We need an end-trimming unit for edge banders. After the glue station, each panel comes along with a strip of edge band sticking out past its front and rear ends, and both stubs have to be sawn off flush while the panel keeps moving. It's for furniture factories, on our own machines and as a refit through dealers, about 300 a year. It's a middle-priced product: cost counts, but a ragged cut loses the customer. Dealers must be able to get wearing parts from any trade supplier.

Panels are 10 to 55 mm thick, run at 12 m/min, and their underside is 365 mm above the machine bed. The bed has four M12 holes, 84 mm apart across the feed and 220 along it, and the banded edge runs about 250 mm out from the nearer row. The customer fits two saws, 4 kg each with motor and guard, with blades of 110 to 125 mm. They must also be able to cut a bevel of up to 15 degrees. The fitter should be able to set the cut flush to 0.1 mm with hand tools. Between panels the saws should get back at up to 500 mm/s. The machine gives us air at 6 bar through 8 mm hose, with its own valves, controls and guarding hood. If the air fails, nothing may get damaged. Expect wood dust and glue everywhere.

Without the saws, keep it under 55 kg and, with everything moving, inside 450 mm across the feed, 850 along it and 1000 high. We're a machine shop: simple jigs are fine, but there's no money for dies, and one fitter puts each unit together.

**Design reasoning**

**What the moving panel asks for**

At 12 m/min the panel moves 200 mm/s. The saw must keep pace with it and sink through up to 55 mm of band. I take z up from the bed, the feed along y, and x across it. A loaded carriage is taken as 9 kg: 4 kg of saw and about 5 kg of my own parts.

**1. One 45 degree slide does both motions.** A tracking slide carrying a plunging slide would need four slides and four drives. On an inclined rail the panel itself pushes the carriage along, and the saw sinks as it goes. The angle follows from friction. With 0.56 between panel and feeler, a push N gives N(cos 45 − 0.56 sin 45) = 0.31 N along the rail. At 60 degrees only 0.015 N is left, and it jams. At 30 degrees the same fall needs 1.4 times the travel. At 45 degrees the carriage runs at 200 × √2 = 283 mm/s.

**2. Two carriages share one rail.** The lower one trims the front end, the upper one the rear. A second column, at about 18 kg by estimate, would break the 55 kg limit. The price is a fixed sequence: the lower carriage can rise only 50 mm before it meets the upper one, so the machine's controls must raise the upper one first.

**3. Travel comes from the saw axis.** The lower carriage travels 295 mm, which is 209 mm along the feed and 209 mm down. Its saw axis goes from 504 to 295 mm above the bed. The upper one travels 245 mm, and its axis goes from 530 to 357. Both pass from above a 55 mm panel (top at 420) to below its underside at 365.

**4. Each feeler rides with its saw.** The lower feeler is a finger 212 mm high, because the panel's face slides along it as it sinks. The upper one is a frame that rolls along the panel on two rollers and drops behind it. Feeler and blade sit on one shelf, so give in the frame moves both together and mostly stays out of the cut. The feelers are 16 mm C45, chromed against glue. A whole feeler could come only from us, so the panel slides on a screwed-on face of bright flat steel, 16 × 6 mm, held by three sunk M5. Any shop can saw and drill a new one. Beyond the face the feeler's own cheek lies flush with it and guides the panel up to the roller; without it a 10 mm panel would drop 4 to 5 mm into the gap and catch. The cheek stays at full height, so a face is changed once 0.1 mm is worn off.

**5. Cylinders of 25 mm bore.** At 6 bar, less about a tenth for friction, they push 264 N and pull 222 N. The slope takes 9 × 9.81 × sin 45 = 62 N. A 16 mm bore with a 6 mm rod pulls about 93 N, which leaves 31 N against wipers and packed dust; that is too thin a margin. If the machine leaves full pressure on while the panel pushes, friction adds to the piston's 247 N, and the feeler sees (247 × 1.1 − 62)/0.31, about 675 N. I rate it for 550 N, so the machine has to hold that cylinder at 4 bar or less during the push. At 4 bar it sees about 385 N, at 3 bar about 240 N.

One cylinder hangs from the top and one from the bottom, on opposite sides of the beam, so each cylinder runs past the other carriage. Their anchors are 980 mm apart along the slope.

**6. A short beam with two bars.** The beam is bright flat steel, 690 × 120 × 18. Running it out to both anchors would add about 314 mm, or 5.3 kg, and still leave them 16 mm beyond its edges; two bars of 32 × 18 weigh 2.2 kg together. The 18 mm leaves 5 mm on each side of the M8 threads in the beam's edges. The cylinder eyes swing on shoulder screws lying in C45 posts pressed through the bars. A blow of 1700 N at 30 mm gives 1700 × 30/260 = 196 MPa in the 14 mm spigot, less the 6 mm thread in it; C45 yields above 300.

**7. A closed cast column.** A feeler's 550 N acts about 294 mm from the column's middle, which is 162 N·m of twist. A carriage's hardest landing, 1700 N down the slope, twists it about as much. A 7 mm shell takes it at about 0.6 MPa, away from its window. An open channel of the same wall would twist some hundreds of times more. A welded box means long seams and stress relief 300 times a year; a sand casting needs one pattern and one core.

**8. A size 30 rail with flanged ball blocks.** The feeler's 550 N and its friction of 308 N add up to (550 + 308) × cos 45 = 607 N across the rail, 190 mm from the ball rows. That rolls the block with 115 N·m, or about 3.8 kN on the balls of each side, 30 mm apart. That is small for this size, whose static roll moment is about 660 N·m in the maker's table. The blocks have wipers, the rail's screw holes are plugged, and the rail lies against three pins.

**9. Ends of travel.** A carriage at 500 mm/s brings ½ × 9 × 0.5² = 1.1 J. Air cushions of 30 mm should take most of it, and polyurethane buffers take the rest at both ends of the lower travel and at the bottom of the upper one. The upper carriage's rise ends on its cushion and cylinder cap alone. Stops and anchors are rated for a cushion needle left open: 1700 N down the slope and 1300 N up.

**10. Setting the cut.** An eccentric pin moves each feeler 1 mm either way; near the middle, 6 degrees of turn is 0.1 mm. Two M8 then clamp it. For a bevel only the saw swings, round a pad centred on the cut, so the feeler stays flat on the panel. An arc slot ends at 0 and 15 degrees.

**How the pieces are made, at 300 a year**

- Pedestal: sand-cast iron. The beam's pad is milled first, then the sole square to it.
- Beam and bars: sawn flat steel, milled and drilled, the beam in a jig. Only the rail's seat is ground.
- Carriage plates, shelves, stop bracket, buffer holder and striker: milled from 6061 plate or block. One shelf serves both carriages, turned over.
- Feelers: laser-cut, then milled, so little is left to cut. Their faces are sawn flat steel, drilled and countersunk.
- Posts, spacers, bushes, setting pins and buffers: turned.
- Flag for the machine's proximity switch: laser-cut stainless sheet with one bend.
- Bought: rail and blocks, cylinders with ISO 6432 mountings, rod ends, 6203 and 6202 bearings, flow controls, the pressure switch and fasteners.

**Air and oil**

- Four elbow flow controls take the 8 mm hoses.
- A 4 mm oil tube comes coiled on each block, to be led to the machine's lubricator with slack for the travel.

**Assembly and service**

1. Bolt down the pedestal and fit the beam on two dowels, one in a round hole and one in a slot, so that an error in their spacing can't bind. Park the lock screw in the beam.
2. Lay the rail against its pins, screw it down and plug it. Slide on the blocks.
3. Press the posts into the bars. Fit the bars on their dowels, then the stop bracket.
4. Hang the cylinders.
5. Build the plates and shelves on the bench, dowelled square. Screw the faces and rollers to the feelers.
6. Bolt the carriages to the blocks and rods. Add the setting pins, feelers and flag.
7. Set each feeler flush with its blade.

Rollers come off with one screw each, and a feeler's face with three; the feeler is then set flush again. A cylinder comes off once the carriages in front of it are unbolted.

For other service both carriages are raised and locked. The lock screw is a hexagon screw M10 × 80, threaded up to its head: a socket head screw of that length has only 32 mm of thread and, parked, would stand 48 mm out in the lower carriage's way. It is parked where it can be reached with both carriages down. For use it goes into a second thread in the beam, until it meets the pedestal, 2 mm below the raised lower carriage's plate, and the upper carriage rests on the lower one's buffer. The plate bears on it 51 mm from the beam, and its thread's core has a section modulus of 53 mm³. With both cylinders pressing down at 6 bar it sees (2 × 62 + 264 + 222) × 51/53 = 587 MPa at rest; class 10.9 yields at about 900. But a load let go all at once doubles that to 1174 MPa, and the 2 mm drop adds to it, so this screw can bend. It must be made thicker, and the drop worked out, before release. Until the screw is in, and again while it comes out, only the air holds the carriages, so it is turned with a long socket spanner, with the hands out of their path. Before a carriage is unbolted, both must be let down.

**Check against the brief**

- Panels of 10 to 55 mm at 365: met. The parked lower roller clears the underside by 6 mm, and the raised upper rollers clear the thickest panel by 34 mm.
- 12 m/min: this takes 283 mm/s on the rail, below the 500 of the drives; steady tracking is to be tested. The panel's first blow, which brings 9 kg from rest to that speed (0.36 J), isn't in the feeler's 550 N and has to be worked out.
- Return at 500 mm/s: to be tested, with the cushions.
- Saws of 4 kg: met; with them the slope takes 62 N of the 222 N pull.
- Blades of 110 to 125 mm: not shown at 110. That blade just reaches the panel's edge, with nothing over for wear or an error in the edge's line, and may leave a thread of band. The motor's seat must move toward the panel, and the feelers must move the same way by as much, since a 125 mm blade passes them by only 2.5 mm.
- Bevel to 15 degrees: to be tested with the customer's saw. The slot allows it, but the swing brings the motor's axis from 75 to 51 mm off the carriage plate, which limits the motor's size; the buyer must be asked for its diameter.
- Flush to 0.1 mm: the adjustment is there; the cut is to be tested, also for ragged edges.
- Bed holes and band line: met. The band is 248 mm from the nearer row, and the slots give 9 mm either way.
- Size with everything moving: met, at 392 across, 755 along and 865 high.
- Mass: met by estimate, at 47 kg.
- Air at 6 bar, 8 mm hose: open. The hoses fit, but full pressure overloads the feeler, with 675 N against 550. The buyer must be asked to hold the lower carriage's cylinder at 4 bar or less while the panel pushes; failing that, the unit needs its own regulator.
- Air failure: missed, with the sinking itself still to be tested. There is no brake; the carriages sink onto their buffers as fast as the flow controls let them. The upper carriage then stands in the next panel's path, as its feeler hangs down to 281 mm, past the panel's underside at 365, with the blade at the banded edge. So a pressure switch comes in the box, for the machine's air line ahead of the valves. It stops the feed at 4.5 bar, while the upper carriage's 62 N need only 1.3 bar under the piston. It may not notice a hose that bursts behind the valves. The panel's run-on has to be tested against the gap between panels before release. A raised saw can also sink onto a fitter's hand, so the lock screw is meant to hold both carriages up during service; while it is put in or taken out, only the air does. The burst hose and the fitter's hand stay open until each cylinder has a rod lock, clamped by a spring whenever its carriage stands; the model has none yet.
- Dust: wipers, plugs and sealed bearings are in place; life is to be tested.
- Wearing parts from the trade: met for guides, rod ends, bearings and the feelers' faces, missed for the rest. The faces are to be tested with glue, as they have no chrome. The cylinders have standard mountings but need long 30 mm cushions, and one a stop tube, so they are made to order. Buffers come from us, and so does a feeler whose cheek is worn. We must change to catalogue ISO 6432 cylinders, the top one with spare stroke in place of its stop tube, and to catalogue shock absorbers at all four ends of travel. The absorbers have to be sized for the 1.1 J plus the cylinder's push and, on the way down, the carriage's weight; they will cost more than buffers, and the upper carriage's two need new stops that the lower carriage can pass. The model that follows has neither these cylinders nor the absorbers, and both hold up its release.
- No dies, one fitter: met. The posts need a press. The heaviest piece, the pedestal, is about 18 kg by estimate; the finished unit needs a hoist.
- Middle price: not costed; that has to be done before release.

design.py (build123d, millimetres) builds the pieces and their assembly, and ends with product, the parts list, where each made piece names the folder of its shop programs. Its other words: bodies: what moves as one, the first standing still; joins: how the copies of a body hold; joints: a tree, each at 0 in the pose drawn; after: joints that move first; stops: copies that meet at the end of a range; cables: drawn only; order: each copy with the way it comes from, and how far; show: about six seconds of the product at work; stands: false if it is held, hung or bolted down; mounted: what a wall, door or bench holds; part_of: the larger machine; yearly: how many are made in a year; spec: the ratings, loads, sizes and flows of such a product; drives: what moves each axis; tools: tool points with their payload; tolerances: datums, sizes and fits that matter, by piece. Part 1 of 3:

FILE: design.py
"""Pneumatic end-trimming unit for an edge bander: two feeler carriages on one inclined rail, each driven by an air cylinder."""
import functools
import math

from build123d import *


# The panel runs toward -y. On the beam, u runs up the slope, v across it, and x = 0 is its back.
# Panels 10 to 55 thick pass with their underside at z = 365: the rollers clear 359 below and 454 above.
SLOPE = 45
BEAM_Y, BEAM_Z = -240, 171
BEAM_LENGTH, BEAM_WIDTH, BEAM_THICK = 690, 120, 18
EDGE_BREAK = 0.8
DEBURR = 0.3  # cut edges that are drawn square are broken by this much, with the chamfer mill or by tumbling

# Screws without a spring washer or lock nut are set with thread locker; only the lock screw is just tightened.
# Screws by thread: pitch, tap drill, clearance hole
THREAD = {3: (0.5, 2.5, 3.4), 5: (0.8, 4.2, 5.5), 6: (1, 5, 6.6), 8: (1.25, 6.8, 9), 10: (1.5, 8.5, 11)}
SOCKET_HEAD = {3: (5.5, 2.5), 5: (8.5, 4), 6: (10, 5), 8: (13, 6), 10: (16, 8)}  # ISO 4762: head, key
SUNK_HEAD = {5: (11.2, 3), 6: (13.44, 4)}  # ISO 10642: head, key
BUTTON_HEAD = {5: (9.5, 2.75, 3)}  # ISO 7380: head, height, key
HEXAGON = {6: (10, 5.2), 10: (16, 8.4)}  # ISO 4032: across flats, height
HEXAGON_HEAD = {10: (16, 6.4)}  # ISO 4017: across flats, height
WASHER = {5: (5.3, 10, 1), 6: (6.4, 12, 1.6), 8: (8.4, 16, 1.6), 10: (10.5, 20, 2)}  # ISO 7089
SPRING_WASHER = {8: (8.2, 14.8, 2), 10: (10.2, 18.1, 2.2)}  # DIN 127, pressed flat
RUN_OUT = 3  # pitches drilled past a blind thread
DOWEL, DOWEL_SLIP = 6, 0.02  # ISO 2338 m6, pressed into one piece; the other's hole is this much wider

# Pedestal
PAD_HEIGHT, PAD_WIDTH, PAD_SPAN, PAD_BLEND = 6, 112, 160, 2  # seat of the beam
COLUMN_WIDTH, COLUMN_BACK, COLUMN_HEIGHT = 176, 131, 570
KNEE_HEIGHT, CROWN_BACK, COLUMN_ROUND = 370, 66, 8
WALL, DRAFT, INNER_ROUND = 7, 1, 4  # hollow, open below
BOSS_D, BOSS_HEIGHT = 26, 5  # inside, round the beam's screws
FOOT_WIDTH, FOOT_BACK, FOOT_THICK, FOOT_ROUND, FOOT_BLEND = 264, 158, 28, 4, 6
FOOT_SLOT_WIDTH, FOOT_SLOT_TRAVEL = 13, 18  # for M12 bolts of the host's bed
FOOT_SLOTS = [(x, y) for x in (40, 124) for y in (-110, 110)]
WINDOW_U, WINDOW_LENGTH, WINDOW_WIDTH = 340, 110, 44  # carries the core
LAND_LENGTH, LAND_WIDTH, LAND_BACK = 110, 36, 96  # a flat land sunk in the sloping back, behind the window: the casting is screwed down on it for milling
TOOLING_HOLES, TOOLING_HOLE_D = [WINDOW_U + u for u in (-42, -14, 14, 42)], 6.6  # in the land; they are plugged afterwards
TOOLING_PLUG_HEAD, TOOLING_PLUG_LENGTH = (9, 1), 6
BEAM_SCREWS = [(300, 34), (450, 34), (230, -34), (380, -34)]
BEAM_DOWELS = [(410, 40), (270, -40)]  # the first places the beam by a round hole, the second sets its slope by a slot
DOWEL_SLOT_TRAVEL = 2  # the slot points at the first dowel, and takes up the error in their distance
BEAM_DOWEL, BEAM_DOWEL_REACH, BEAM_BORE, BEAM_BORE_DEPTH = 8, 17, 18, 11

# Profile rail and flanged blocks, size 30 (HGR30, HGW30CC)
RAIL_START, RAIL_LENGTH, RAIL_WIDTH, RAIL_HEIGHT, RAIL_PITCH, RAIL_END = 3, 670, 28, 26, 80, 15
RAIL_BORE, RAIL_BORE_DEPTH, PLUG_D, PLUG_THICK = 14, 12, 14.1, 3.3
RAIL_SCREWS = [RAIL_START + RAIL_END + k * RAIL_PITCH for k in range(9)]
GUIDE_HEIGHT, BLOCK_LIFT, BLOCK_WIDTH, BLOCK_WAIST, BLOCK_FLANGE = 42, 6, 90, 60, 16
BLOCK_BODY, BLOCK_CAP, BLOCK_GAP = 70, 13.5, 0.5
CAP_SCREWS, CAP_THREAD = [(9, v) for v in (-20, 20)], 8  # x, v
BLOCK_HOLES = [(u, v) for u in (-26, 26) for v in (-36, 36)]
BALL, BALL_COUNT, BALL_ROWS, BALL_RETURN = 4.8, 7, (19, 28), 24
LOWER_U, UPPER_U = 88, 352
LOWER_TRAVEL, UPPER_TRAVEL = 295, 245
RAIL_PINS, RAIL_PIN_LENGTH, RAIL_PIN_HEIGHT = (58, 338, 618), 16, 4.5  # u; the rail's reference side lies on them

# Extension bars, measured from the anchor bolt
BAR_HEIGHT, BAR_TIP, BAR_TAIL, BAR_PITCH = 32, 12, 11, 44
TOP_ANCHOR_U, BOTTOM_ANCHOR_U = 882, -98
UPPER_BAR_SCREW, LOWER_BAR_SCREW = 204, 140
UPPER_BAR_CORNER, LOWER_BAR_CORNER = 7, 3
BAR_THREAD = 17
BAR_DOWELS, BAR_DOWEL_DEPTH = (11, 33), 8  # from the first screw; they hold each anchor in line with the rail
CYLINDER_V = (BEAM_WIDTH + BAR_HEIGHT) / 2

# Cylinders of bore 25, with the eye, ports and rod thread of ISO 6432; rod ends after ISO 12240-4, size 10
TOP_CYLINDER_X, BOTTOM_CYLINDER_X = -45, -48
TOP_STROKE, BOTTOM_STROKE, STOP_TUBE, STOP_TUBE_D = 300, 250, 15, 17  # the top one has a stop tube
TOP_RESERVE = 3  # of its stroke, left when the lower carriage meets the stop buffer
# A loaded carriage brings 1.1 J at 500 mm/s. Air cushions take 0.04 J a mm at each end of each stroke; where a buffer is met first, it takes the last 0.2 J at most.
CUSHION, CUSHION_D, CUSHION_LAND, REAR_NECK, FRONT_NECK = 30, 12.6, 4, 24, 21
GALLERY, BYPASS, BYPASS_RADIUS, NEEDLE, NEEDLE_PITCH, NEEDLE_LENGTH = 13.6, 3, 10, 4, 0.5, 3
ROD_THREAD, ROD_ENGAGED = 22, 15
BORE, BARREL, ROD, CAP, NOSE = 25, 26.5, 10, 31, 22
TANG, TANG_EYE, TANG_TIP, TANG_ROOT = 16, 8, 11, 14
REAR_CAP_END, FRONT_CAP_LENGTH, NOSE_LENGTH, BARREL_SOCKET = 39, 23, 22, 4
CAP_SEAM, REAR_SEAMS, FRONT_SEAMS = 0.4, (16,), (4, 6)
PORT, PORT_PITCH, PORT_FACE, PORT_DEPTH, REAR_PORT, FRONT_PORT = 9.73, 0.907, 14, 7, 25, 13  # G1/8
PISTON_LENGTH, PISTON_SEAT, SEAL_PLACES, MAGNET_PLACE = 28, 8, (3, 20), 11.5
SEAL_CORD, SEAL_WIDTH, SEAL_ROOT = 4, 5, 18
ROD_BUSH, ROD_SEAL = (13, 20, 36), (17, 38, 43)  # diameter, from, to in the front cap
EYE_WIDTH, EYE_HEAD, EYE_LENGTH, EYE_THREAD, ROD_NUT = 14, 27, 43, 20, 5
LOWER_EYE, UPPER_EYE = (-20, CYLINDER_V), (24, -CYLINDER_V)  # u, v from the block's centre
SPACER_D = 18

# Anchors: each spacer is a post, pressed right through its bar; the eye swings on an ISO 7379 shoulder screw that lies in the post's bore
POST_SPIGOT, POST_PRESS, EYE_PLAY = 14, 0.05, 0.4
POST_BORE = TANG_EYE + 0.02  # of the top post: it runs through the spigot and closes in the press
SHOULDER_THREAD, SHOULDER_THREAD_LENGTH, SHOULDER_HEAD, SHOULDER_PLAY = 6, 11, (13, 5.5, 4), 0.03  # head: diameter, height, key
TOP_SHOULDER, BOTTOM_SHOULDER = 55, 30

# Carriage plates: y, z from the block's centre
PLATE_THICK, PLATE_ROUND = 18, 3
LOWER_PLATE_FRONT, LOWER_PLATE_TOP, LOWER_PLATE_BOTTOM = -84, 53, -88
LOWER_PLATE_HEAD, LOWER_PLATE_TOE, LOWER_PLATE_SIDE, LOWER_PLATE_LOBE = 42, -88, -50, 14  # u, u, v
UPPER_PLATE_REAR, UPPER_PLATE_TOP, UPPER_PLATE_BOTTOM = 105, 55, -58
UPPER_PLATE_SIDE, UPPER_PLATE_TOE, UPPER_PLATE_HEEL, UPPER_PLATE_LOBE = 48, -39, (60, -36), 14  # v, u
LEDGE_HEIGHT, LEDGE_WIDTH, LEDGE_SPAN = 4, 6, (-30, 12)  # on the back, against the block's reference side
LOWER_SHELF_AT, UPPER_SHELF_AT = (-13, -31), (35, 30)

# Shelf: from its place on the plate's face, y toward the panel's end. It is dowelled and screwed square to the plate.
SHELF_SCREWS, SHELF_THREAD, SHELF_BORE, SHELF_BORE_DEPTH = (-8, -28, -48), 18, 15, 9
SHELF_DOWELS, SHELF_DOWEL_DEPTH = (6, -62), 10
SHELF_THICK, SHELF_WIDTH, SHELF_REACH = 16, 124, 156
SHELF_NOSE, SHELF_TAIL, SHELF_EAR, SHELF_NECK, SHELF_BEVEL = 22, -142, -68, 12, 13
FLAG_HOLES = [(-60, -71), (-60, -130)]  # M5; they stay empty in the lower shelf

# Motor seat. The round pad is the pilot of the saw motor's foot, and its centre is the cut: where the feeler's face meets the band.
# For a bevel the motor alone swings round the pad, about that upright; one M8 through the arc slot clamps it. The feeler stays flat on the panel.
CUT_X, CUT_Y = -130, 55
SHELF_PAD, SHELF_PAD_RADIUS = 3, 94
MOTOR_SLOT_RADIUS, SQUARE_CUT, BEVEL_RANGE = 113, -61, 15  # the slot's ends are the square cut and the full bevel
MOTOR_AT = (-75, -45, 93)  # on the axis of a blade of 110 to 125; it passes from above a panel of 55 to 8 below its underside

# Each feeler slides along the pad's straight edge. An eccentric pin sets it flush with the blade, 1 either way, and its two screws clamp it
FEELER_SCREWS, FEELER_THREAD = (-24, -55), 14
SETTING_THROW, SETTING_HEAD, SETTING_DEPTH, SETTING_PLAY, SETTING_ACCESS, SETTING_SLOT = 1, 10, 8, 0.04, 8, (1.5, 2)

# Feelers: y from the shelf's place, z from their seat on it
FEELER_THICK, FEELER_CHEEK, ROLLER_BOSS = 16, 7, 1
FACE_THICK, FACE_SUNK, FACE_THREAD = 6, 0.5, 8  # the panel slides on a screwed-on face of bright flat steel 16x6; its screws' heads lie below the surface
LOWER_FACE, UPPER_FACE = (172, 20.5, 70), (122, -61.5, 45)  # length, z of its middle, pitch of its three screws
FINGER_FACE, FINGER_WIDTH, FINGER_TOP, FINGER_STEP, FINGER_ROOT = CUT_Y, 40, 146, 106, 12
FEELER_BASE, TAIL_WIDTH, TAIL_LENGTH = 36, 24, 66
LOWER_ROLLER = (FINGER_FACE - FINGER_WIDTH / 2, 129)
FRAME_FACE, FRAME_BACK, FRAME_HEIGHT, FRAME_STEP, FRAME_ROUND = -CUT_Y, 71, 157, -122, 14
FRAME_WINDOW, FRAME_WINDOW_Z, FRAME_WINDOW_ROUND = (78, 82), -73, 7
UPPER_ROLLERS = [(FRAME_FACE + 17.5, -143), (FRAME_BACK - 17.5, -143)]
LOWER_BEARING, UPPER_BEARING = (17, 24.4, 40, 12), (15, 21.4, 35, 11)  # 6203-2RS, 6202-2RS: bore, inner ring, outside, width
BUSH_FLANGE, BUSH_LIP, BUSH_PLAY, BUSH_SHORT = 2, 5, 0.03, 0.3
ROLLER_SCREW, ROLLER_SCREW_LENGTH, ROLLER_SCREW_HEAD = 6, 20, 13  # the head's top stands 13 off the boss, so 7 engage
STEP_ROUND = 0.5

# Buffer holder, on the lower plate: x from the plate's back, u and v from the block's centre
BUFFER_X, BUFFER_V, BUFFER_D = 13, 40, 30
HOLDER_BOSS, HOLDER_FRONT, HOLDER_SHOULDER, HOLDER_END = 32, 36, 60, 101
HOLDER_FOOT, HOLDER_TOE, HOLDER_LIFT, HOLDER_ROUND = 12, -42, 5, 10
HOLDER_SCREW, HOLDER_THREAD = -25, 18
HOLDER_DOWEL, HOLDER_DOWEL_D, HOLDER_DOWEL_DEPTH, HOLDER_DOWEL_REACH = -36, 5, 10, 6
BUFFER_SPIGOT, BUFFER_SPIGOT_LENGTH, BUFFER_BORE, BUFFER_WEB, BUFFER_THREAD = 20, 6, 13, 14, 13

# Striker, on the upper plate
STRIKER_THICK, STRIKER_TOP, STRIKER_END, STRIKER_HEAD = 10, 26, -69, 16
STRIKER_WIDTH, STRIKER_KNEE, STRIKER_DROP, STRIKER_CORNERS, STRIKER_ROUND = 45, 6, 24, (16, 7), 2
STRIKER_HEEL_ROUND = 6.5  # the heel bears on the plate's toe
STRIKER_SCREWS, STRIKER_THREAD, STRIKER_BORE, STRIKER_BORE_DEPTH = (-14, 13), 15, 11, 6

# Stop bracket, on the beam's low end
STOP_FLANGE, STOP_TOP, STOP_FLANGE_REACH, STOP_HEIGHT = 15, 14, -50, 47
STOP_INNER, STOP_OUTER, STOP_NOTCH, STOP_LEDGE, STOP_NOTCH_DEPTH = -34, -86, -74, 14, 11
STOP_SCREWS, STOP_THREAD, STOP_ROUND = (-12, -38), 14, 1.5
LUG_LENGTH, LUG_THICK, LUG_SIDES, LUG_SCREW = 33, 22, (-16, -42), (22, -25)  # screwed to the beam's face, it takes the buffer's moment
STOP_BUFFER_X, STOP_BUFFER_V, STOP_BUFFER_D, STOP_BUFFER_SEAT, STOP_BUFFER_WEB = -67, -20, 22, 5, 4
STOP_BUFFER_THREAD = 12
RING_D = 23

# Flag for the host's proximity switch
FLAG_THICK, FLAG_WIDTH, FLAG_HEIGHT, FLAG_FROM, FLAG_TO, FLAG_UPRIGHT, FLAG_BEND = 1.5, 24, 17, 54, 205, 10, 1.5

# Oil tubes, coiled: centre (x, u, v), axis, radius
LOWER_COIL, UPPER_COIL = ((-20, 139, 121), (0.45, -0.05, 0.9), 54), ((-77, 336, -118), (0.5, -0.12, 0.9), 57)
COIL_PITCH, OIL_TUBE, OIL_X, TIE, TIE_RADIUS = 3, 4, 8, 2, 9

SIN, COS = math.sin(math.radians(SLOPE)), math.cos(math.radians(SLOPE))
BLOCK_X = -BEAM_THICK - GUIDE_HEIGHT
BLOCK_END = BLOCK_BODY / 2 + BLOCK_CAP
# M10 threads in the beam for the lock screw: it is parked in the first; in the second it stands 2 below the raised lower plate's toe
LOCK_HOLES = [(150, -46), (LOWER_U + LOWER_TRAVEL + LOWER_PLATE_TOE - 7, -25)]
STOP_BUFFER_LENGTH = STOP_FLANGE + STOP_BUFFER_SEAT + LOWER_U + LOWER_PLATE_TOE
BUFFER_LENGTH = UPPER_U + UPPER_TRAVEL + STRIKER_END - LOWER_U - LOWER_TRAVEL - HOLDER_END  # it ends the lower carriage's rise
ON_END = (Align.CENTER, Align.CENTER, Align.MIN)
HANGING = (Align.CENTER, Align.CENTER, Align.MAX)


def level(u, v):
    """y, z of a place given along and across the slope."""
    return u * COS - v * SIN, u * SIN + v * COS


def sloped(y, z):
    """u, v of a place given level and upright."""
    return y * COS + z * SIN, z * COS - y * SIN


def on_beam(u, v):
    y, z = level(u, v)
    return BEAM_Y + y, BEAM_Z + z


def facing(origin, way):
    return Location(Plane(origin, z_dir=way))


def outline(corners, plane=Plane.XY):
    """A face through corners (a, b) or (a, b, radius)."""
    with BuildSketch() as flat:
        with BuildLine():
            Polyline([c[:2] for c in corners], close=True)
        make_face()
        for a, b, radius in (c for c in corners if len(c) > 2):
            fillet(flat.vertices().sort_by_distance((a, b, 0))[0], radius)
    return plane * flat.sketch.face()


def six_flats(flats, z=0):
    with BuildSketch(Plane.XY.offset(z)) as flat:
        RegularPolygon(flats / 2, 6, major_radius=False)
    return flat.sketch.face()


def drill_depth(d, thread):
    return math.ceil(thread + RUN_OUT * THREAD[d][0])


def blind_thread(d, depth):
    Cylinder(d / 2, depth, align=HANGING, mode=Mode.SUBTRACT)
    Cylinder(THREAD[d][1] / 2, drill_depth(d, depth), align=HANGING, mode=Mode.SUBTRACT)


def bore(d, depth):
    Cylinder(d / 2, depth, align=HANGING, mode=Mode.SUBTRACT)


def clearance(d):
    return THREAD[d][2]


def turned(profile):
    """A solid of revolution about z through (diameter, z)."""
    with BuildPart() as piece:
        revolve(outline([(d / 2, z) for d, z in profile], Plane.XZ), Axis.Z)
    return piece.part


def sleeve_profile(inside, outside, length, edge=0.5):
    return [(inside, 0), (outside - 2 * edge, 0), (outside, edge), (outside, length - edge), (outside - 2 * edge, length), (inside, length)]


def ring(inside, outside, length):
    return turned([(inside, 0), (outside, 0), (outside, length), (inside, length)])


# ---------------------------------------------------------------- frame

def column(inset, bottom):
    """The pedestal's column, or the room inside it. Its shoulder follows the beam's upper edge; it is drawn from the sand along x."""
    half, top = COLUMN_WIDTH / 2 - inset, COLUMN_HEIGHT - 1.5 * inset
    shoulder = BEAM_Z + (BEAM_WIDTH / 2 - inset) / COS - BEAM_Y * SIN / COS
    front = [(-half, bottom), (half, bottom), (half, top), ((top - shoulder) * COS / SIN, top), (-half, shoulder - half * SIN / COS)]
    lean = (COLUMN_BACK - CROWN_BACK) / (COLUMN_HEIGHT - KNEE_HEIGHT)
    back, knee = COLUMN_BACK - inset, KNEE_HEIGHT - inset * (math.hypot(1, lean) - 1) / lean
    with BuildPart() as body:
        extrude(outline(front, Plane.YZ.offset(PAD_HEIGHT + inset)), COLUMN_BACK, dir=(1, 0, 0), taper=DRAFT)
        side = [(0, bottom - 1), (back, bottom - 1), (back, knee), (back - lean * (top + 1 - knee), top + 1), (0, top + 1)]
        extrude(outline(side, Plane.XZ), COLUMN_WIDTH, both=True, mode=Mode.INTERSECT)
        soft = [e for e in body.edges() if (inset or e.center().X > PAD_HEIGHT + 1) and e.center().Z > bottom + 5]
        fillet(soft, INNER_ROUND if inset else COLUMN_ROUND)
    return body.part


def pad_face():
    """The beam's seat, on the column's front."""
    reach = lambda y, v: (y, BEAM_Z + v / COS + (y - BEAM_Y) * SIN / COS, COLUMN_ROUND)
    y, v = PAD_SPAN / 2, PAD_WIDTH / 2
    return outline([reach(-y, v), reach(-y, -v), reach(y, -v), reach(y - 6, v)], Plane.YZ.offset(PAD_HEIGHT))


def oval_face(x, length, width):
    """In line with the beam, on the window's centre."""
    with BuildSketch(Plane.YZ.offset(x)) as oval:
        with Locations(on_beam(WINDOW_U, 0)):
            SlotOverall(length, width, rotation=SLOPE)
    return oval.sketch.face()


def land(inset):
    """The recess in the pedestal's back, or its wall seen from inside."""
    with BuildPart() as body:
        extrude(oval_face(LAND_BACK - inset, LAND_LENGTH + 2 * inset, LAND_WIDTH + 2 * inset), COLUMN_BACK - CROWN_BACK, dir=(1, 0, 0), taper=-3 * DRAFT)
        fillet(body.faces().sort_by(Axis.X)[0].edges(), INNER_ROUND)
    return body.part


def pedestal_skin(stock=0):
    """Column, foot and pad, with stock on the sole and the pad."""
    sole = -stock
    with BuildPart() as skin:
        foot = [(-FOOT_WIDTH / 2, -10), (FOOT_WIDTH / 2, -10), (FOOT_WIDTH / 2, FOOT_THICK), (-FOOT_WIDTH / 2, FOOT_THICK)]
        extrude(outline(foot, Plane.YZ.offset(PAD_HEIGHT)), FOOT_BACK - PAD_HEIGHT, dir=(1, 0, 0), taper=DRAFT)
        fillet([e for e in skin.edges() if e.center().X > PAD_HEIGHT + 1 and e.center().Z > 0], FOOT_ROUND)
        add(column(0, 5))
        root = [e for e in skin.edges() if FOOT_THICK - 3 < e.center().Z < FOOT_THICK + 1 and e.center().X > PAD_HEIGHT + 1
                and abs(e.center().Y) < COLUMN_WIDTH / 2 + 1 and e.center().X < COLUMN_BACK + 1]
        fillet(root, FOOT_BLEND)
        add(land(0), mode=Mode.SUBTRACT)
        fillet(skin.edges(Select.NEW), PAD_BLEND)
        lean = math.tan(math.radians(DRAFT)) * (stock > 0)
        split(bisect_by=Plane((FOOT_BACK, 0, sole), z_dir=(-lean, 0, 1)))
        extrude(pad_face(), PAD_HEIGHT + stock, dir=(-1, 0, 0), taper=5 * DRAFT)
        fillet(skin.faces().filter_by(Axis.X).sort_by(SortBy.AREA)[-1].inner_wires().edges(), PAD_BLEND)
    return skin.part


def pedestal_room(reach):
    """The hollow, open through the sole and the window by reach."""
    inner, r = PAD_HEIGHT + WALL, BOSS_D / 2
    with BuildPart() as boss:
        revolve(outline([(0, -1), (r + INNER_ROUND, -1), (r + INNER_ROUND, 0), (r, 0, INNER_ROUND), (r - BOSS_HEIGHT / 2, BOSS_HEIGHT), (0, BOSS_HEIGHT)], Plane.XZ), Axis.Z)
    with BuildPart() as room:
        add(column(WALL, -reach))
        add(land(WALL), mode=Mode.SUBTRACT)
        fillet(room.edges(Select.NEW), PAD_BLEND)
        with Locations(*[facing((inner, *on_beam(u, v)), (1, 0, 0)) for u, v in BEAM_SCREWS]):
            add(boss.part, mode=Mode.SUBTRACT)
        extrude(oval_face(inner, WINDOW_LENGTH, WINDOW_WIDTH), inner + reach, dir=(-1, 0, 0), taper=2 * DRAFT)
    return room.part


@functools.cache
def make_pedestal():
    with BuildPart() as pedestal:
        add(pedestal_skin())
        add(pedestal_room(WALL), mode=Mode.SUBTRACT)
        with BuildSketch():
            with Locations(*FOOT_SLOTS):
                SlotCenterToCenter(FOOT_SLOT_TRAVEL, FOOT_SLOT_WIDTH)
        extrude(amount=FOOT_THICK + 1, mode=Mode.SUBTRACT)
        for places, d in ((BEAM_SCREWS, 10), (BEAM_DOWELS, BEAM_DOWEL)):
            with Locations(*[facing((0, *on_beam(u, v)), (-1, 0, 0)) for u, v in places]):
                bore(d, PAD_HEIGHT + WALL + BOSS_HEIGHT)
        with Locations(*[facing((LAND_BACK, *on_beam(u, 0)), (1, 0, 0)) for u in TOOLING_HOLES]):
            bore(TOOLING_HOLE_D, WALL)
    return pedestal.part


def bar_screws(first):
    return first, first + BAR_PITCH


def bar_dowels(first):
    return [first + y for y in BAR_DOWELS]


BEAM_EDGE_THREADS = [
    *[((-BEAM_THICK / 2, TOP_ANCHOR_U - y, BEAM_WIDTH / 2), (0, 0, 1), 8, BAR_THREAD) for y in bar_screws(UPPER_BAR_SCREW)],
    *[((-BEAM_THICK / 2, BOTTOM_ANCHOR_U + y, -BEAM_WIDTH / 2), (0, 0, -1), 8, BAR_THREAD) for y in bar_screws(LOWER_BAR_SCREW)],
    *[((-BEAM_THICK / 2, 0, v), (0, -1, 0), 8, STOP_THREAD) for v in STOP_SCREWS]]
BEAM_EDGE_DOWELS = [
    *[((-BEAM_THICK / 2, TOP_ANCHOR_U - y, BEAM_WIDTH / 2), (0, 0, 1)) for y in bar_dowels(UPPER_BAR_SCREW)],
    *[((-BEAM_THICK / 2, BOTTOM_ANCHOR_U + y, -BEAM_WIDTH / 2), (0, 0, -1)) for y in bar_dowels(LOWER_BAR_SCREW)]]
RAIL_PIN_V = -(RAIL_WIDTH + DOWEL) / 2
BEAM_DOWEL_HOLE = BEAM_DOWEL + DOWEL_SLIP
DOWEL_SLOT_ANGLE = math.degrees(math.atan2(BEAM_DOWELS[0][1] - BEAM_DOWELS[1][1], BEAM_DOWELS[0][0] - BEAM_DOWELS[1][0]))


def edge_threads(threads):
    for place, way, d, depth in threads:
        with Locations(facing(place, way)):
            blind_thread(d, depth)


@functools.cache
def make_beam():
    with BuildPart() as beam:
        Box(BEAM_THICK, BEAM_LENGTH, BEAM_WIDTH, align=(Align.MAX, Align.MIN, Align.CENTER))
        chamfer(beam.edges().filter_by(Axis.X), EDGE_BREAK)
        chamfer(beam.faces().filter_by(Axis.X).edges(), EDGE_BREAK)
        front = lambda places: [facing((-BEAM_THICK, u, v), (-1, 0, 0)) for u, v in places]
        with Locations(*front((u, 0) for u in RAIL_SCREWS), *front([LUG_SCREW])):
            bore(8, BEAM_THICK)
        with Locations(*front((u, RAIL_PIN_V) for u in RAIL_PINS)):
            bore(DOWEL, BEAM_THICK)
        with Locations(*front(BEAM_SCREWS)):
            bore(clearance(10), BEAM_THICK)
            bore(BEAM_BORE, BEAM_BORE_DEPTH)
        with Locations(*front(LOCK_HOLES)):
            bore(10, BEAM_THICK)
        with Locations(*front(BEAM_DOWELS[:1])):
            bore(BEAM_DOWEL_HOLE, BEAM_THICK)
        with BuildSketch(Plane.YZ):
            with Locations(BEAM_DOWELS[1]):
                SlotCenterToCenter(DOWEL_SLOT_TRAVEL, BEAM_DOWEL_HOLE, rotation=DOWEL_SLOT_ANGLE)
        extrude(amount=-BEAM_THICK, mode=Mode.SUBTRACT)
        with Locations(*[facing(place, way) for place, way in BEAM_EDGE_DOWELS]):
            bore(DOWEL, BAR_DOWEL_DEPTH + 1)
        edge_threads(BEAM_EDGE_THREADS)
    return beam.part


def bar(first_screw, corner):
    """An extension bar of bright flat steel, with the cylinder's anchor at the origin."""
    end, half = first_screw + BAR_PITCH + BAR_TAIL, BAR_HEIGHT / 2
    side = [(-BAR_TIP + corner, -half), (end, -half), (end, half), (-BAR_TIP + corner, half), (-BAR_TIP, half - corner), (-BAR_TIP, corner - half)]
    with BuildPart() as piece:
        extrude(outline(side, Plane.YZ), BEAM_THICK / 2, both=True)
        with Locations(facing((BEAM_THICK / 2, 0, 0), (1, 0, 0))):
            bore(POST_SPIGOT, BEAM_THICK)
        with Locations(*[(0, y, half) for y in bar_screws(first_screw)]):
            bore(clearance(8), BAR_HEIGHT)
        with Locations(*[facing((0, y, -half), (0, 0, -1)) for y in bar_dowels(first_screw)]):
            bore(DOWEL + DOWEL_SLIP, BAR_DOWEL_DEPTH + 1)
    return piece.part


def make_upper_bar():
    return bar(UPPER_BAR_SCREW, UPPER_BAR_CORNER)


def make_lower_bar():
    return bar(LOWER_BAR_SCREW, LOWER_BAR_CORNER)


STOP_CORNER = level(-STOP_FLANGE, STOP_TOP)
STOP_BOTTOM = STOP_TOP - STOP_HEIGHT / COS


@functools.cache
def make_stop_bracket():
    """A flange on the beam's end, a lug on its face, and a wedge that carries the lower carriage's buffer."""
    y, z = STOP_CORNER
    ledge = z - STOP_HEIGHT + STOP_LEDGE
    flange = [(0, STOP_TOP, 2), (-STOP_FLANGE, STOP_TOP, 2), (-STOP_FLANGE, STOP_BOTTOM, 2), (0, STOP_BOTTOM, 2)]
    lug = [(0, LUG_SIDES[0]), (LUG_LENGTH, LUG_SIDES[0], 4), (LUG_LENGTH, LUG_SIDES[1], 4), (0, LUG_SIDES[1])]
    wedge = [(-STOP_FLANGE, STOP_TOP, 2), (*sloped(y, z - STOP_HEIGHT), 5), (-STOP_FLANGE, STOP_BOTTOM, 2)]
    tail = [(*sloped(y + STOP_HEIGHT, ledge), 2), (*sloped(y + STOP_HEIGHT - STOP_LEDGE, ledge), 10.5)]
    both = [(0, STOP_TOP, 2), *wedge, (0, STOP_BOTTOM, 2)]
    notch = [sloped(y - 5, ledge), (*sloped(y + STOP_NOTCH_DEPTH, ledge), 9), sloped(y + STOP_NOTCH_DEPTH, z + 10), sloped(y - 5, z + 10)]
    with BuildPart() as bracket:
        extrude(outline(flange, Plane.YZ), -STOP_INNER, dir=(-1, 0, 0))
        extrude(outline(both, Plane.YZ.offset(STOP_INNER)), STOP_INNER - STOP_FLANGE_REACH, dir=(-1, 0, 0))
        extrude(outline(wedge + tail, Plane.YZ.offset(STOP_FLANGE_REACH)), STOP_FLANGE_REACH - STOP_OUTER, dir=(-1, 0, 0))
        extrude(outline(notch, Plane.YZ.offset(STOP_OUTER)), STOP_NOTCH - STOP_OUTER, dir=(1, 0, 0), mode=Mode.SUBTRACT)
        fillet(bracket.faces().sort_by(Axis.X)[0].edges(), STOP_ROUND)
        extrude(outline(lug, Plane.YZ.offset(-BEAM_THICK)), LUG_THICK, dir=(-1, 0, 0))
        with Locations(facing((-BEAM_THICK, *LUG_SCREW), (1, 0, 0))):
            bore(clearance(8), LUG_THICK)
        with Locations(*[facing((-BEAM_THICK / 2, 0, v), (0, 1, 0)) for v in STOP_SCREWS]):
            bore(clearance(8), STOP_FLANGE)
        with Locations(facing((STOP_BUFFER_X, 0, STOP_BUFFER_V), (0, 1, 0))):
            bore(STOP_BUFFER_D + 0.2, STOP_FLANGE + STOP_BUFFER_SEAT)
        edge_threads([((STOP_BUFFER_X, -STOP_FLANGE - STOP_BUFFER_SEAT, STOP_BUFFER_V), (0, 1, 0), 5, STOP_BUFFER_THREAD)])
    return bracket.part


# ---------------------------------------------------------------- carriages

def on_shelf_line(shelf_at, way, places):
    """y, z on a plate of the shelf's screws or dowels. way: 1 on the lower carriage, -1 on the upper one, where all is turned over."""
    return [(shelf_at[0] + way * y, shelf_at[1]) for y in places]


def plate(corners, eye, shelf_at, way, threads):
    ledge = [level(way * u, way * (BLOCK_WIDTH / 2 + v)) for u, v in zip(sorted(2 * LEDGE_SPAN), (0, LEDGE_WIDTH, LEDGE_WIDTH, 0))]
    back = lambda places: [facing((0, y, z), (1, 0, 0)) for y, z in places]
    with BuildPart() as piece:
        extrude(outline(corners, Plane.YZ), PLATE_THICK, dir=(-1, 0, 0))
        chamfer(piece.faces().filter_by(Axis.X).edges(), EDGE_BREAK)
        extrude(outline(ledge, Plane.YZ), LEDGE_HEIGHT, dir=(1, 0, 0))
        chamfer(piece.faces().sort_by(Axis.X)[-1].edges(), EDGE_BREAK)
        with Locations(*back(level(u, v) for u, v in [*BLOCK_HOLES, eye])):
            bore(clearance(10), PLATE_THICK)
        with Locations(*back(on_shelf_line(shelf_at, way, SHELF_SCREWS))):
            bore(clearance(8), PLATE_THICK)
            bore(SHELF_BORE, SHELF_BORE_DEPTH)
        with Locations(*back(on_shelf_line(shelf_at, way, SHELF_DOWELS))):
            bore(DOWEL, PLATE_THICK)
        edge_threads(threads)
    return piece.part


LOWER_PLATE_THREADS = [((-PLATE_THICK / 2, HOLDER_SCREW, LOWER_PLATE_TOP), (0, 0, 1), 8, HOLDER_THREAD)]
UPPER_PLATE_THREADS = [((-PLATE_THICK / 2, *level(u, UPPER_PLATE_SIDE)), (0, -SIN, COS), 6, STRIKER_THREAD) for u in STRIKER_SCREWS]


@functools.cache
def make_lower_plate():
    front, top, bottom, r = LOWER_PLATE_FRONT, LOWER_PLATE_TOP, LOWER_PLATE_BOTTOM, PLATE_ROUND
    corners = [(front, top, 1), (front, (LOWER_PLATE_TOE - front * COS) / SIN, r), ((LOWER_PLATE_TOE - bottom * SIN) / COS, bottom, r),
               ((bottom * COS - LOWER_PLATE_SIDE) / SIN, bottom, r), (*level(LOWER_PLATE_HEAD, LOWER_PLATE_SIDE), LOWER_PLATE_LOBE),
               ((LOWER_PLATE_HEAD - top * SIN) / COS, top, r)]
    with BuildPart() as piece:
        add(plate(corners, LOWER_EYE, LOWER_SHELF_AT, 1, LOWER_PLATE_THREADS))
        with Locations((-PLATE_THICK / 2, HOLDER_DOWEL, top)):
            bore(HOLDER_DOWEL_D, HOLDER_DOWEL_DEPTH + 1)
    return piece.part


@functools.cache
def make_upper_plate():
    rear, top, bottom, r = UPPER_PLATE_REAR, UPPER_PLATE_TOP, UPPER_PLATE_BOTTOM, PLATE_ROUND
    corners = [(rear, top, 1), ((top * COS - UPPER_PLATE_SIDE) / SIN, top, r), (*level(UPPER_PLATE_TOE, UPPER_PLATE_SIDE), r),
               ((UPPER_PLATE_TOE - bottom * SIN) / COS, bottom, r), (UPPER_PLATE_HEEL[0], bottom, UPPER_PLATE_LOBE), (rear, UPPER_PLATE_HEEL[1], UPPER_PLATE_LOBE)]
    return plate(corners, UPPER_EYE, UPPER_SHELF_AT, -1, UPPER_PLATE_THREADS)


SHELF_THREADS = [((0, y, 0), (1, 0, 0), 8, SHELF_THREAD) for y in SHELF_SCREWS]
FEELER_X, SETTING_Y = FEELER_THICK / 2 - SHELF_REACH, sum(FEELER_SCREWS) / 2
FEELER_HOLES = [(FEELER_X, y) for y in FEELER_SCREWS]
SETTING_AT = (FEELER_X + SETTING_THROW / 2, SETTING_Y)


@functools.cache
def make_shelf():
    """The saw motor's shelf. The upper carriage has the same one, turned over."""
    half, inner = SHELF_THICK / 2, FEELER_THICK - SHELF_REACH
    plan = [(0, SHELF_NOSE), (-SHELF_REACH, SHELF_NOSE, 1), (-SHELF_REACH, SHELF_EAR, 1), (-SHELF_WIDTH, SHELF_EAR, SHELF_NECK),
            (-SHELF_WIDTH, SHELF_TAIL, 1), (0, SHELF_TAIL)]
    with BuildPart() as shelf:
        extrude(outline(plan), half, both=True)
        with BuildSketch(Plane.XY.offset(half)):
            with Locations((CUT_X, CUT_Y)):
                Circle(SHELF_PAD_RADIUS)
            with Locations((inner, SHELF_NOSE)):
                Rectangle(SHELF_REACH, SHELF_REACH, align=(Align.MIN, Align.MAX), mode=Mode.INTERSECT)
        extrude(amount=SHELF_PAD)
        bevel = [(SHELF_NOSE - SHELF_BEVEL, -half), (SHELF_NOSE, -half), (SHELF_NOSE, SHELF_BEVEL - half)]
        extrude(outline(bevel, Plane.YZ), SHELF_REACH, dir=(-1, 0, 0), mode=Mode.SUBTRACT)  # clears a screw of the block
        with BuildSketch():
            with BuildLine(mode=Mode.PRIVATE):
                swing = CenterArc((CUT_X, CUT_Y), MOTOR_SLOT_RADIUS, SQUARE_CUT, BEVEL_RANGE)
            SlotArc(swing.edge(), clearance(8))
            with Locations(*FLAG_HOLES):
                Circle(5 / 2)
            with Locations(*FEELER_HOLES):
                SlotCenterToCenter(2 * SETTING_THROW, clearance(8), rotation=90)
            with Locations(SETTING_AT):
                Circle(SETTING_ACCESS / 2)
        extrude(amount=SHELF_THICK, both=True, mode=Mode.SUBTRACT)
        with BuildSketch(Plane.XY.offset(half)):
            with Locations(SETTING_AT):
                SlotCenterToCenter(2 * SETTING_THROW, SETTING_HEAD)
        extrude(amount=-SETTING_DEPTH, mode=Mode.SUBTRACT)
        with Locations(*[facing((0, y, 0), (1, 0, 0)) for y in SHELF_DOWELS]):
            bore(DOWEL + DOWEL_SLIP, SHELF_DOWEL_DEPTH + 1)
        edge_threads(SHELF_THREADS)
    return shelf.part


def feeler_threads(way):
    return [((FEELER_THICK / 2, way * y, 0), (0, 0, -way), 8, FEELER_THREAD) for y in FEELER_SCREWS]


def face_threads(way):
    _, middle, pitch = LOWER_FACE if way > 0 else UPPER_FACE
    return [((FEELER_THICK / 2, way * (CUT_Y - FACE_THICK), middle + k * pitch), (0, way, 0), 5, FACE_THREAD) for k in (-1, 0, 1)]


def feeler_face(length, middle, pitch):
    """The flat steel that the panel slides on; z = 0 is its outside, and y runs along it."""
    hole, mouth = clearance(5), SUNK_HEAD[5][0] + 2 * FACE_SUNK
    sink = turned([(0, -FACE_THICK), (hole, -FACE_THICK), (hole, (hole - mouth) / 2), (mouth, 0), (0, 0)])
    with BuildPart() as piece:
        Box(FEELER_THICK, length, FACE_THICK, align=HANGING)
        chamfer(piece.faces().sort_by(Axis.Z)[-1].edges(), EDGE_BREAK)
        with Locations(*[(0, k * pitch, 0) for k in (-1, 0, 1)]):
            add(sink, mode=Mode.SUBTRACT)
    return piece.part


def make_lower_face():
    return feeler_face(*LOWER_FACE)


def make_upper_face():
    return feeler_face(*UPPER_FACE)


def feeler_seat(way):
    seat, end = CUT_Y - FACE_THICK, (FINGER_STEP if way > 0 else FRAME_STEP) + way * 2 * STEP_ROUND
    recess = [(seat, -way * 100), (CUT_Y + 1, -way * 100), (CUT_Y + 1, end + way * (EDGE_BREAK + 1)), (CUT_Y - EDGE_BREAK, end), (seat, end)]
    extrude(outline([(way * y, z) for y, z in recess], Plane.YZ), FEELER_THICK, dir=(1, 0, 0), mode=Mode.SUBTRACT)  # the cheek beyond it stays flush with the face
    edge_threads(feeler_threads(way) + face_threads(way))
    with Locations(facing((FEELER_THICK / 2, way * SETTING_Y, 0), (0, 0, -way))):
        bore(DOWEL, SETTING_DEPTH + 1)


def roller_seats(step, way, rollers, bearing):
    """Thins the feeler's tip beyond step, and leaves a boss for each roller's inner ring."""
    face, tip = FEELER_CHEEK + FEELER_THICK, step + way * 100
    extrude(outline([(FEELER_CHEEK, step, STEP_ROUND), (face, step), (face, tip), (FEELER_CHEEK, tip)], Plane.XZ), 150, both=True, mode=Mode.SUBTRACT)
    with Locations(*[facing((FEELER_CHEEK + ROLLER_BOSS, y, z), (1, 0, 0)) for y, z in rollers]):
        Cylinder((bearing[0] + BUSH_LIP) / 2, ROLLER_BOSS, align=HANGING)
        bore(ROLLER_SCREW, FEELER_THICK)


@functools.cache
def make_lower_feeler():
    back, tail, tip = FINGER_FACE - FINGER_WIDTH, FINGER_FACE - TAIL_WIDTH, FINGER_WIDTH / 2 - 1
    side = [(SHELF_EAR, 0), (tail, 0, 6.5), (tail, -TAIL_LENGTH, 3), (FINGER_FACE, -TAIL_LENGTH, 3), (FINGER_FACE, FINGER_TOP, tip),
            (back, FINGER_TOP, tip), (back, FEELER_BASE, FINGER_ROOT), (SHELF_EAR, FEELER_BASE, 2)]
    with BuildPart() as feeler:
        extrude(outline(side, Plane.YZ), FEELER_THICK, dir=(1, 0, 0))
        chamfer(feeler.faces().filter_by(Axis.X).edges(), EDGE_BREAK)
        roller_seats(FINGER_STEP, 1, [LOWER_ROLLER], LOWER_BEARING)
        feeler_seat(1)
    return feeler.part


@functools.cache
def make_upper_feeler():
    side = [(FRAME_FACE, 0, 1), (FRAME_FACE, -FRAME_HEIGHT, FRAME_ROUND), (FRAME_BACK, -FRAME_HEIGHT, FRAME_ROUND), (FRAME_BACK, 0, 1)]
    with BuildPart() as feeler:
        extrude(outline(side, Plane.YZ), FEELER_THICK, dir=(1, 0, 0))
        with BuildSketch(Plane.YZ):
            with Locations(((FRAME_FACE + FRAME_BACK) / 2, FRAME_WINDOW_Z)):
                RectangleRounded(*FRAME_WINDOW, FRAME_WINDOW_ROUND)
        extrude(amount=FEELER_THICK, mode=Mode.SUBTRACT)
        chamfer(feeler.faces().filter_by(Axis.X).edges(), EDGE_BREAK)
        roller_seats(FRAME_STEP, -1, UPPER_ROLLERS, UPPER_BEARING)
        feeler_seat(-1)
    return feeler.part


@functools.cache
def make_buffer_holder():
    """A foot on the lower plate's top edge, and a boss that holds the buffer beside the rail."""
    seat, radius = LOWER_PLATE_TOP, HOLDER_BOSS / 2
    top, under = BUFFER_V + radius, BUFFER_V - radius
    at_u = lambda z, u: (u, (z - u * SIN) / COS)
    at_v = lambda z, v: ((z - v * COS) / SIN, v)
    foot = [(*sloped(HOLDER_TOE, seat), 1), at_v(seat, under), (HOLDER_SHOULDER, under), (HOLDER_SHOULDER, top),
            (*at_v(seat + HOLDER_FOOT, top), 9), (*sloped(HOLDER_TOE, seat + HOLDER_FOOT), 3)]
    wing = [(HOLDER_FRONT + 4, top), at_u(seat + HOLDER_LIFT, HOLDER_FRONT + 4), at_v(seat + HOLDER_LIFT, under), (HOLDER_SHOULDER, under), (HOLDER_SHOULDER, top)]
    with BuildPart() as holder:
        extrude(outline(foot, Plane.YZ), PLATE_THICK, dir=(-1, 0, 0))
        fillet(holder.edges().filter_by(Axis.Z).sort_by_distance((-PLATE_THICK, HOLDER_SHOULDER, BUFFER_V))[0], HOLDER_ROUND)
        extrude(outline(wing, Plane.YZ), BUFFER_X + radius, dir=(1, 0, 0))
        with Locations(facing((BUFFER_X, HOLDER_END, BUFFER_V), (0, 1, 0))):
            Cylinder(radius - 0.5, HOLDER_END - HOLDER_SHOULDER, align=HANGING)
            bore(BUFFER_SPIGOT + 0.2, BUFFER_SPIGOT_LENGTH)
        edge_threads([((BUFFER_X, HOLDER_END - BUFFER_SPIGOT_LENGTH, BUFFER_V), (0, 1, 0), 6, BUFFER_THREAD)])
        under_foot = lambda y: facing((-PLATE_THICK / 2, *sloped(y, seat)), (0, -SIN, -COS))
        with Locations(under_foot(HOLDER_SCREW)):
            bore(clearance(8), HOLDER_FOOT + 1)
        with Locations(under_foot(HOLDER_DOWEL)):
            bore(HOLDER_DOWEL_D + 0.1, HOLDER_DOWEL_REACH + 1)
    return holder.part


STRIKER_LEFT = -PLATE_THICK - 1
STRIKER_RIGHT = STRIKER_LEFT + STRIKER_WIDTH
STRIKER_CHAMFERS = [[(x, -STRIKER_DROP), (x + side * size, -STRIKER_DROP), (x, size - STRIKER_DROP)]
                    for x, side, size in zip((STRIKER_LEFT, STRIKER_RIGHT), (1, -1), STRIKER_CORNERS)]


@functools.cache
def make_striker():
    """An arm on the upper plate's edge; its head meets the lower carriage's buffer, and its heel passes the blow into the plate's toe."""
    left, right = STRIKER_LEFT, STRIKER_RIGHT
    head = STRIKER_END + STRIKER_HEAD
    plan = [(left, STRIKER_TOP, 4), (left, STRIKER_END, 3), (right, STRIKER_END, 3), (right, head + 2, 10), (1, STRIKER_KNEE, 12), (1, STRIKER_TOP, 4)]
    seat = [(left, UPPER_PLATE_TOE), (0, UPPER_PLATE_TOE), (0, head, STRIKER_HEEL_ROUND), (right, head), (right, STRIKER_TOP), (left, STRIKER_TOP)]
    with BuildPart() as striker:
        extrude(outline(plan, Plane.XY.offset(-STRIKER_DROP)), STRIKER_DROP + STRIKER_THICK, dir=(0, 0, 1))
        fillet(striker.faces().sort_by(Axis.Z)[-1].edges(), STRIKER_ROUND)
        extrude(outline(seat), STRIKER_DROP, dir=(0, 0, -1), mode=Mode.SUBTRACT)
        for corner in STRIKER_CHAMFERS:
            extrude(outline(corner, Plane.XZ.offset(-STRIKER_END)), UPPER_PLATE_TOE - STRIKER_END, dir=(0, 1, 0), mode=Mode.SUBTRACT)
        with Locations(*[(-PLATE_THICK / 2, u, STRIKER_THICK) for u in STRIKER_SCREWS]):
            bore(clearance(6), STRIKER_THICK)
            bore(STRIKER_BORE, STRIKER_BORE_DEPTH)
    return striker.part


@functools.cache
def make_flag():
    t, r, heel = FLAG_THICK, FLAG_BEND, FLAG_UPRIGHT
    section = [(heel - FLAG_WIDTH, 0), (heel, 0, r + t), (heel, FLAG_HEIGHT), (heel - t, FLAG_HEIGHT), (heel - t, t, r), (heel - FLAG_WIDTH, t)]
    with BuildPart() as flag:
        extrude(outline(section, Plane.XZ.offset(-FLAG_FROM)), FLAG_TO - FLAG_FROM, dir=(0, 1, 0))
        with Locations(*[(0, -y, t) for x, y in FLAG_HOLES]):
            bore(clearance(5), t)
    return flag.part


# ---------------------------------------------------------------- turned pieces: (diameter, z)

def bush_profile(bearing):
    """Carries a roller's inner ring; z = 0 under the flange."""
    seat, flange = bearing[0] - BUSH_PLAY, bearing[0] + BUSH_LIP
    mouth = SUNK_HEAD[ROLLER_SCREW][0] + 2 * (bearing[3] + BUSH_FLANGE - ROLLER_SCREW_HEAD)
    end, hole = BUSH_SHORT - bearing[3], clearance(ROLLER_SCREW)
    return [(hole, end), (seat - 1, end), (seat, end + 0.5), (seat, 0), (flange, 0), (flange, BUSH_FLANGE), (mouth, BUSH_FLANGE), (hole, BUSH_FLANGE - (mouth - hole) / 2)]


def spacer_profile(thread, length):
    return sleeve_profile(thread + 0.5, SPACER_D, length)


def post_profile(length, hole):
    """An anchor's spacer; z = 0 on the bar's face."""
    spigot = POST_SPIGOT + POST_PRESS
    return [(hole, -BEAM_THICK), (spigot - 1, -BEAM_THICK), (spigot, 1 - BEAM_THICK), (spigot, 0), (SPACER_D, 0), (SPACER_D, length - 0.5), (SPACER_D - 1, length), (hole, length)]


def cylinder_length(barrel):
    """From the anchor to the front cap."""
    return REAR_CAP_END + barrel - 2 * BARREL_SOCKET


TOP_BARREL, BOTTOM_BARREL = (REAR_NECK + PISTON_LENGTH + FRONT_NECK + free for free in (TOP_STROKE + STOP_TUBE, BOTTOM_STROKE))
TOP_EYE_AT, BOTTOM_EYE_AT = TOP_ANCHOR_U - LOWER_U - LOWER_EYE[0], UPPER_U + UPPER_EYE[0] - BOTTOM_ANCHOR_U
RING_AT = cylinder_length(BOTTOM_BARREL) + FRONT_CAP_LENGTH + NOSE_LENGTH
RING_LENGTH = BOTTOM_EYE_AT - EYE_LENGTH - ROD_NUT - RING_AT
anchor_gap = lambda x: -x - TANG / 2 - BEAM_THICK
rod_gap = lambda x: x - EYE_WIDTH / 2 - BLOCK_X
POST_SOCKET = BOTTOM_SHOULDER - WASHER[8][2] - TANG - EYE_PLAY
POST_THREAD = SHOULDER_THREAD_LENGTH + 2
BUFFER_PROFILE = [(clearance(6), -BUFFER_SPIGOT_LENGTH), (BUFFER_SPIGOT, -BUFFER_SPIGOT_LENGTH), (BUFFER_SPIGOT, 0), (BUFFER_D, 0), (BUFFER_D, BUFFER_LENGTH - 1),
                  (BUFFER_D - 2, BUFFER_LENGTH), (BUFFER_BORE, BUFFER_LENGTH), (BUFFER_BORE, BUFFER_WEB - BUFFER_SPIGOT_LENGTH), (clearance(6), BUFFER_WEB - BUFFER_SPIGOT_LENGTH)]
STOP_BUFFER_PROFILE = [(clearance(5), 0), (STOP_BUFFER_D, 0), (STOP_BUFFER_D, STOP_BUFFER_LENGTH - 1), (STOP_BUFFER_D - 2, STOP_BUFFER_LENGTH),
                       (11, STOP_BUFFER_LENGTH), (11, STOP_BUFFER_WEB), (clearance(5), STOP_BUFFER_WEB)]
RING_PROFILE = sleeve_profile(ROD - 0.2, RING_D, RING_LENGTH)
LOWER_BUSH_PROFILE, UPPER_BUSH_PROFILE = bush_profile(LOWER_BEARING), bush_profile(UPPER_BEARING)
TOP_ANCHOR_SPACER_PROFILE = post_profile(anchor_gap(TOP_CYLINDER_X), POST_BORE)
BOTTOM_ANCHOR_SPACER_PROFILE = post_profile(anchor_gap(BOTTOM_CYLINDER_X), 0)
LOWER_ROD_SPACER_PROFILE = spacer_profile(10, rod_gap(TOP_CYLINDER_X))
UPPER_ROD_SPACER_PROFILE = spacer_profile(10, rod_gap(BOTTOM_CYLINDER_X))


SETTING_SHANK, SETTING_LOW = DOWEL - SETTING_PLAY, 0.2 - SETTING_DEPTH


def make_setting_pin():
    """Its shank turns in the feeler, its eccentric head in a cross slot of the shelf; z = 0 on the feeler's seat."""
    with BuildPart() as pin:
        add(turned([(0, 0), (SETTING_SHANK, 0), (SETTING_SHANK, SETTING_DEPTH - 0.5), (SETTING_SHANK - 1, SETTING_DEPTH), (0, SETTING_DEPTH)]))
        with Locations((SETTING_THROW, 0, SETTING_LOW)):
            add(turned([(0, 0), (SETTING_HEAD - SETTING_PLAY - 1, 0), (SETTING_HEAD - SETTING_PLAY, 0.5), (SETTING_HEAD - SETTING_PLAY, -SETTING_LOW), (0, -SETTING_LOW)]))
            Box(SETTING_HEAD, *SETTING_SLOT, align=ON_END, mode=Mode.SUBTRACT)
    return pin.part


def make_buffer():
    return turned(BUFFER_PROFILE)


def make_stop_buffer():
    return turned(STOP_BUFFER_PROFILE)


def make_buffer_ring():
    return turned(RING_PROFILE)


def make_lower_roller_bush():
    return turned(LOWER_BUSH_PROFILE)


def make_upper_roller_bush():
    return turned(UPPER_BUSH_PROFILE)


def make_top_anchor_spacer():
    return turned(TOP_ANCHOR_SPACER_PROFILE)


def make_bottom_anchor_spacer():
    length = anchor_gap(BOTTOM_CYLINDER_X)
    with BuildPart() as post:
        add(turned(BOTTOM_ANCHOR_SPACER_PROFILE))
        with Locations((0, 0, length)):
            bore(TANG_EYE, POST_SOCKET)
        with Locations((0, 0, length - POST_SOCKET)):
            blind_thread(SHOULDER_THREAD, POST_THREAD)
    return post.part


def make_lower_rod_spacer():
    return turned(LOWER_ROD_SPACER_PROFILE)


def make_upper_rod_spacer():
    return turned(UPPER_ROD_SPACER_PROFILE)


# ---------------------------------------------------------------- bought: guide

def ball_tracks(across):
    """x from the block's top and v of the four ball rows."""
    return [(x, side * across) for x in BALL_ROWS for side in (-1, 1)]

def make_rail():
    top, half = GUIDE_HEIGHT - RAIL_HEIGHT, RAIL_WIDTH / 2
    side = [(GUIDE_HEIGHT, half), (GUIDE_HEIGHT - 7, half), (GUIDE_HEIGHT - 9, half - 3), (GUIDE_HEIGHT - 11, half - 3), (GUIDE_HEIGHT - 13, half), (top + 1, half), (top, half - 1)]
    with BuildPart() as rail:
        with BuildSketch(Plane.XZ):
            add(outline(side + [(x, -v) for x, v in reversed(side)]))
            with Locations(*ball_tracks(half + 1)):
                Circle(BALL / 2 + 0.05, mode=Mode.SUBTRACT)
        extrude(amount=-RAIL_LENGTH)
        with Locations(*[facing((top, u - RAIL_START, 0), (-1, 0, 0)) for u in RAIL_SCREWS]):
            bore(RAIL_BORE, RAIL_BORE_DEPTH)
            bore(clearance(8), RAIL_HEIGHT)
    return rail.part


def saddle(top, corners):
    """The section of a block or its return cap, astride the rail."""
    foot, inner, crown = GUIDE_HEIGHT - BLOCK_LIFT, RAIL_WIDTH / 2 + BLOCK_GAP, GUIDE_HEIGHT - RAIL_HEIGHT - BLOCK_GAP
    side = [*corners, (foot, BLOCK_WAIST / 2 - 1), (foot, inner), (crown, inner)]
    return outline(side + [(x, -v) for x, v in reversed(side)], Plane.XZ)


BLOCK_END_THREADS = [((x, side * BLOCK_BODY / 2, v), (0, side, 0), 3, CAP_THREAD) for side in (-1, 1) for x, v in CAP_SCREWS]


def make_guide_block():
    half, waist = BLOCK_WIDTH / 2, BLOCK_WAIST / 2
    with BuildPart() as block:
        extrude(saddle(0, [(0, half - 1), (1, half), (BLOCK_FLANGE - 4, half), (BLOCK_FLANGE, half - 3), (BLOCK_FLANGE, waist)]), BLOCK_BODY / 2, both=True)
        with BuildSketch(Plane.XZ):
            with Locations(*ball_tracks(RAIL_WIDTH / 2 + 1), *ball_tracks(BALL_RETURN)):
                Circle(BALL / 2 + 0.05)
        extrude(amount=BLOCK_BODY / 2, both=True, mode=Mode.SUBTRACT)
        with Locations(*[facing((0, u, v), (-1, 0, 0)) for u, v in BLOCK_HOLES]):
            bore(10, BLOCK_FLANGE)
        edge_threads(BLOCK_END_THREADS)
    return block.part


def make_return_cap():
    """Turns the balls back, wipes the rail and takes the oil."""
    with BuildPart() as cap:
        extrude(saddle(1, [(1, BLOCK_WAIST / 2 - 3), (3, BLOCK_WAIST / 2 - 1)]), BLOCK_CAP, dir=(0, 1, 0))
        with BuildSketch(Plane.XZ):
            with Locations(*ball_tracks((RAIL_WIDTH / 2 + 1 + BALL_RETURN) / 2)):
                SlotCenterToCenter(BALL_RETURN - RAIL_WIDTH / 2 - 1, BALL + 0.1, rotation=90)
        extrude(amount=-BALL - 1, mode=Mode.SUBTRACT)
        with Locations(facing((OIL_X, BLOCK_CAP, 0), (0, 1, 0))):
            bore(6, 6)
            bore(2, BLOCK_CAP)
        with Locations(*[facing((x, BLOCK_CAP, v), (0, 1, 0)) for x, v in CAP_SCREWS]):
            bore(6, 3)
            bore(clearance(3), BLOCK_CAP)
    return cap.part


def make_ball_chain():
    """The loaded balls of one row, on their retainer. Half of them are drawn"""
    pitch = BLOCK_BODY / BALL_COUNT
    with BuildPart() as chain:
        Cylinder(1, BLOCK_BODY, rotation=(90, 0, 0))
        with GridLocations(0, pitch, 1, BALL_COUNT):
            Sphere(BALL / 2, rotation=(90, 0, 0))
    return chain.part


def make_oil_elbow():
    """M6 push-in elbow; its socket points along x."""
    with BuildPart() as elbow:
        Cylinder(3, 5, align=HANGING)
        extrude(six_flats(9), 3)
        Cylinder(4, 12, align=ON_END)
        with Locations(facing((0, 0, 8), (1, 0, 0))):
            Cylinder(3.8, 12, align=ON_END)
        with Locations(facing((12, 0, 8), (1, 0, 0))):
            bore(OIL_TUBE + 0.1, 7)
            bore(2, 13)
        with Locations((0, 0, 9)):
            bore(1.9, 14)
    return elbow.part
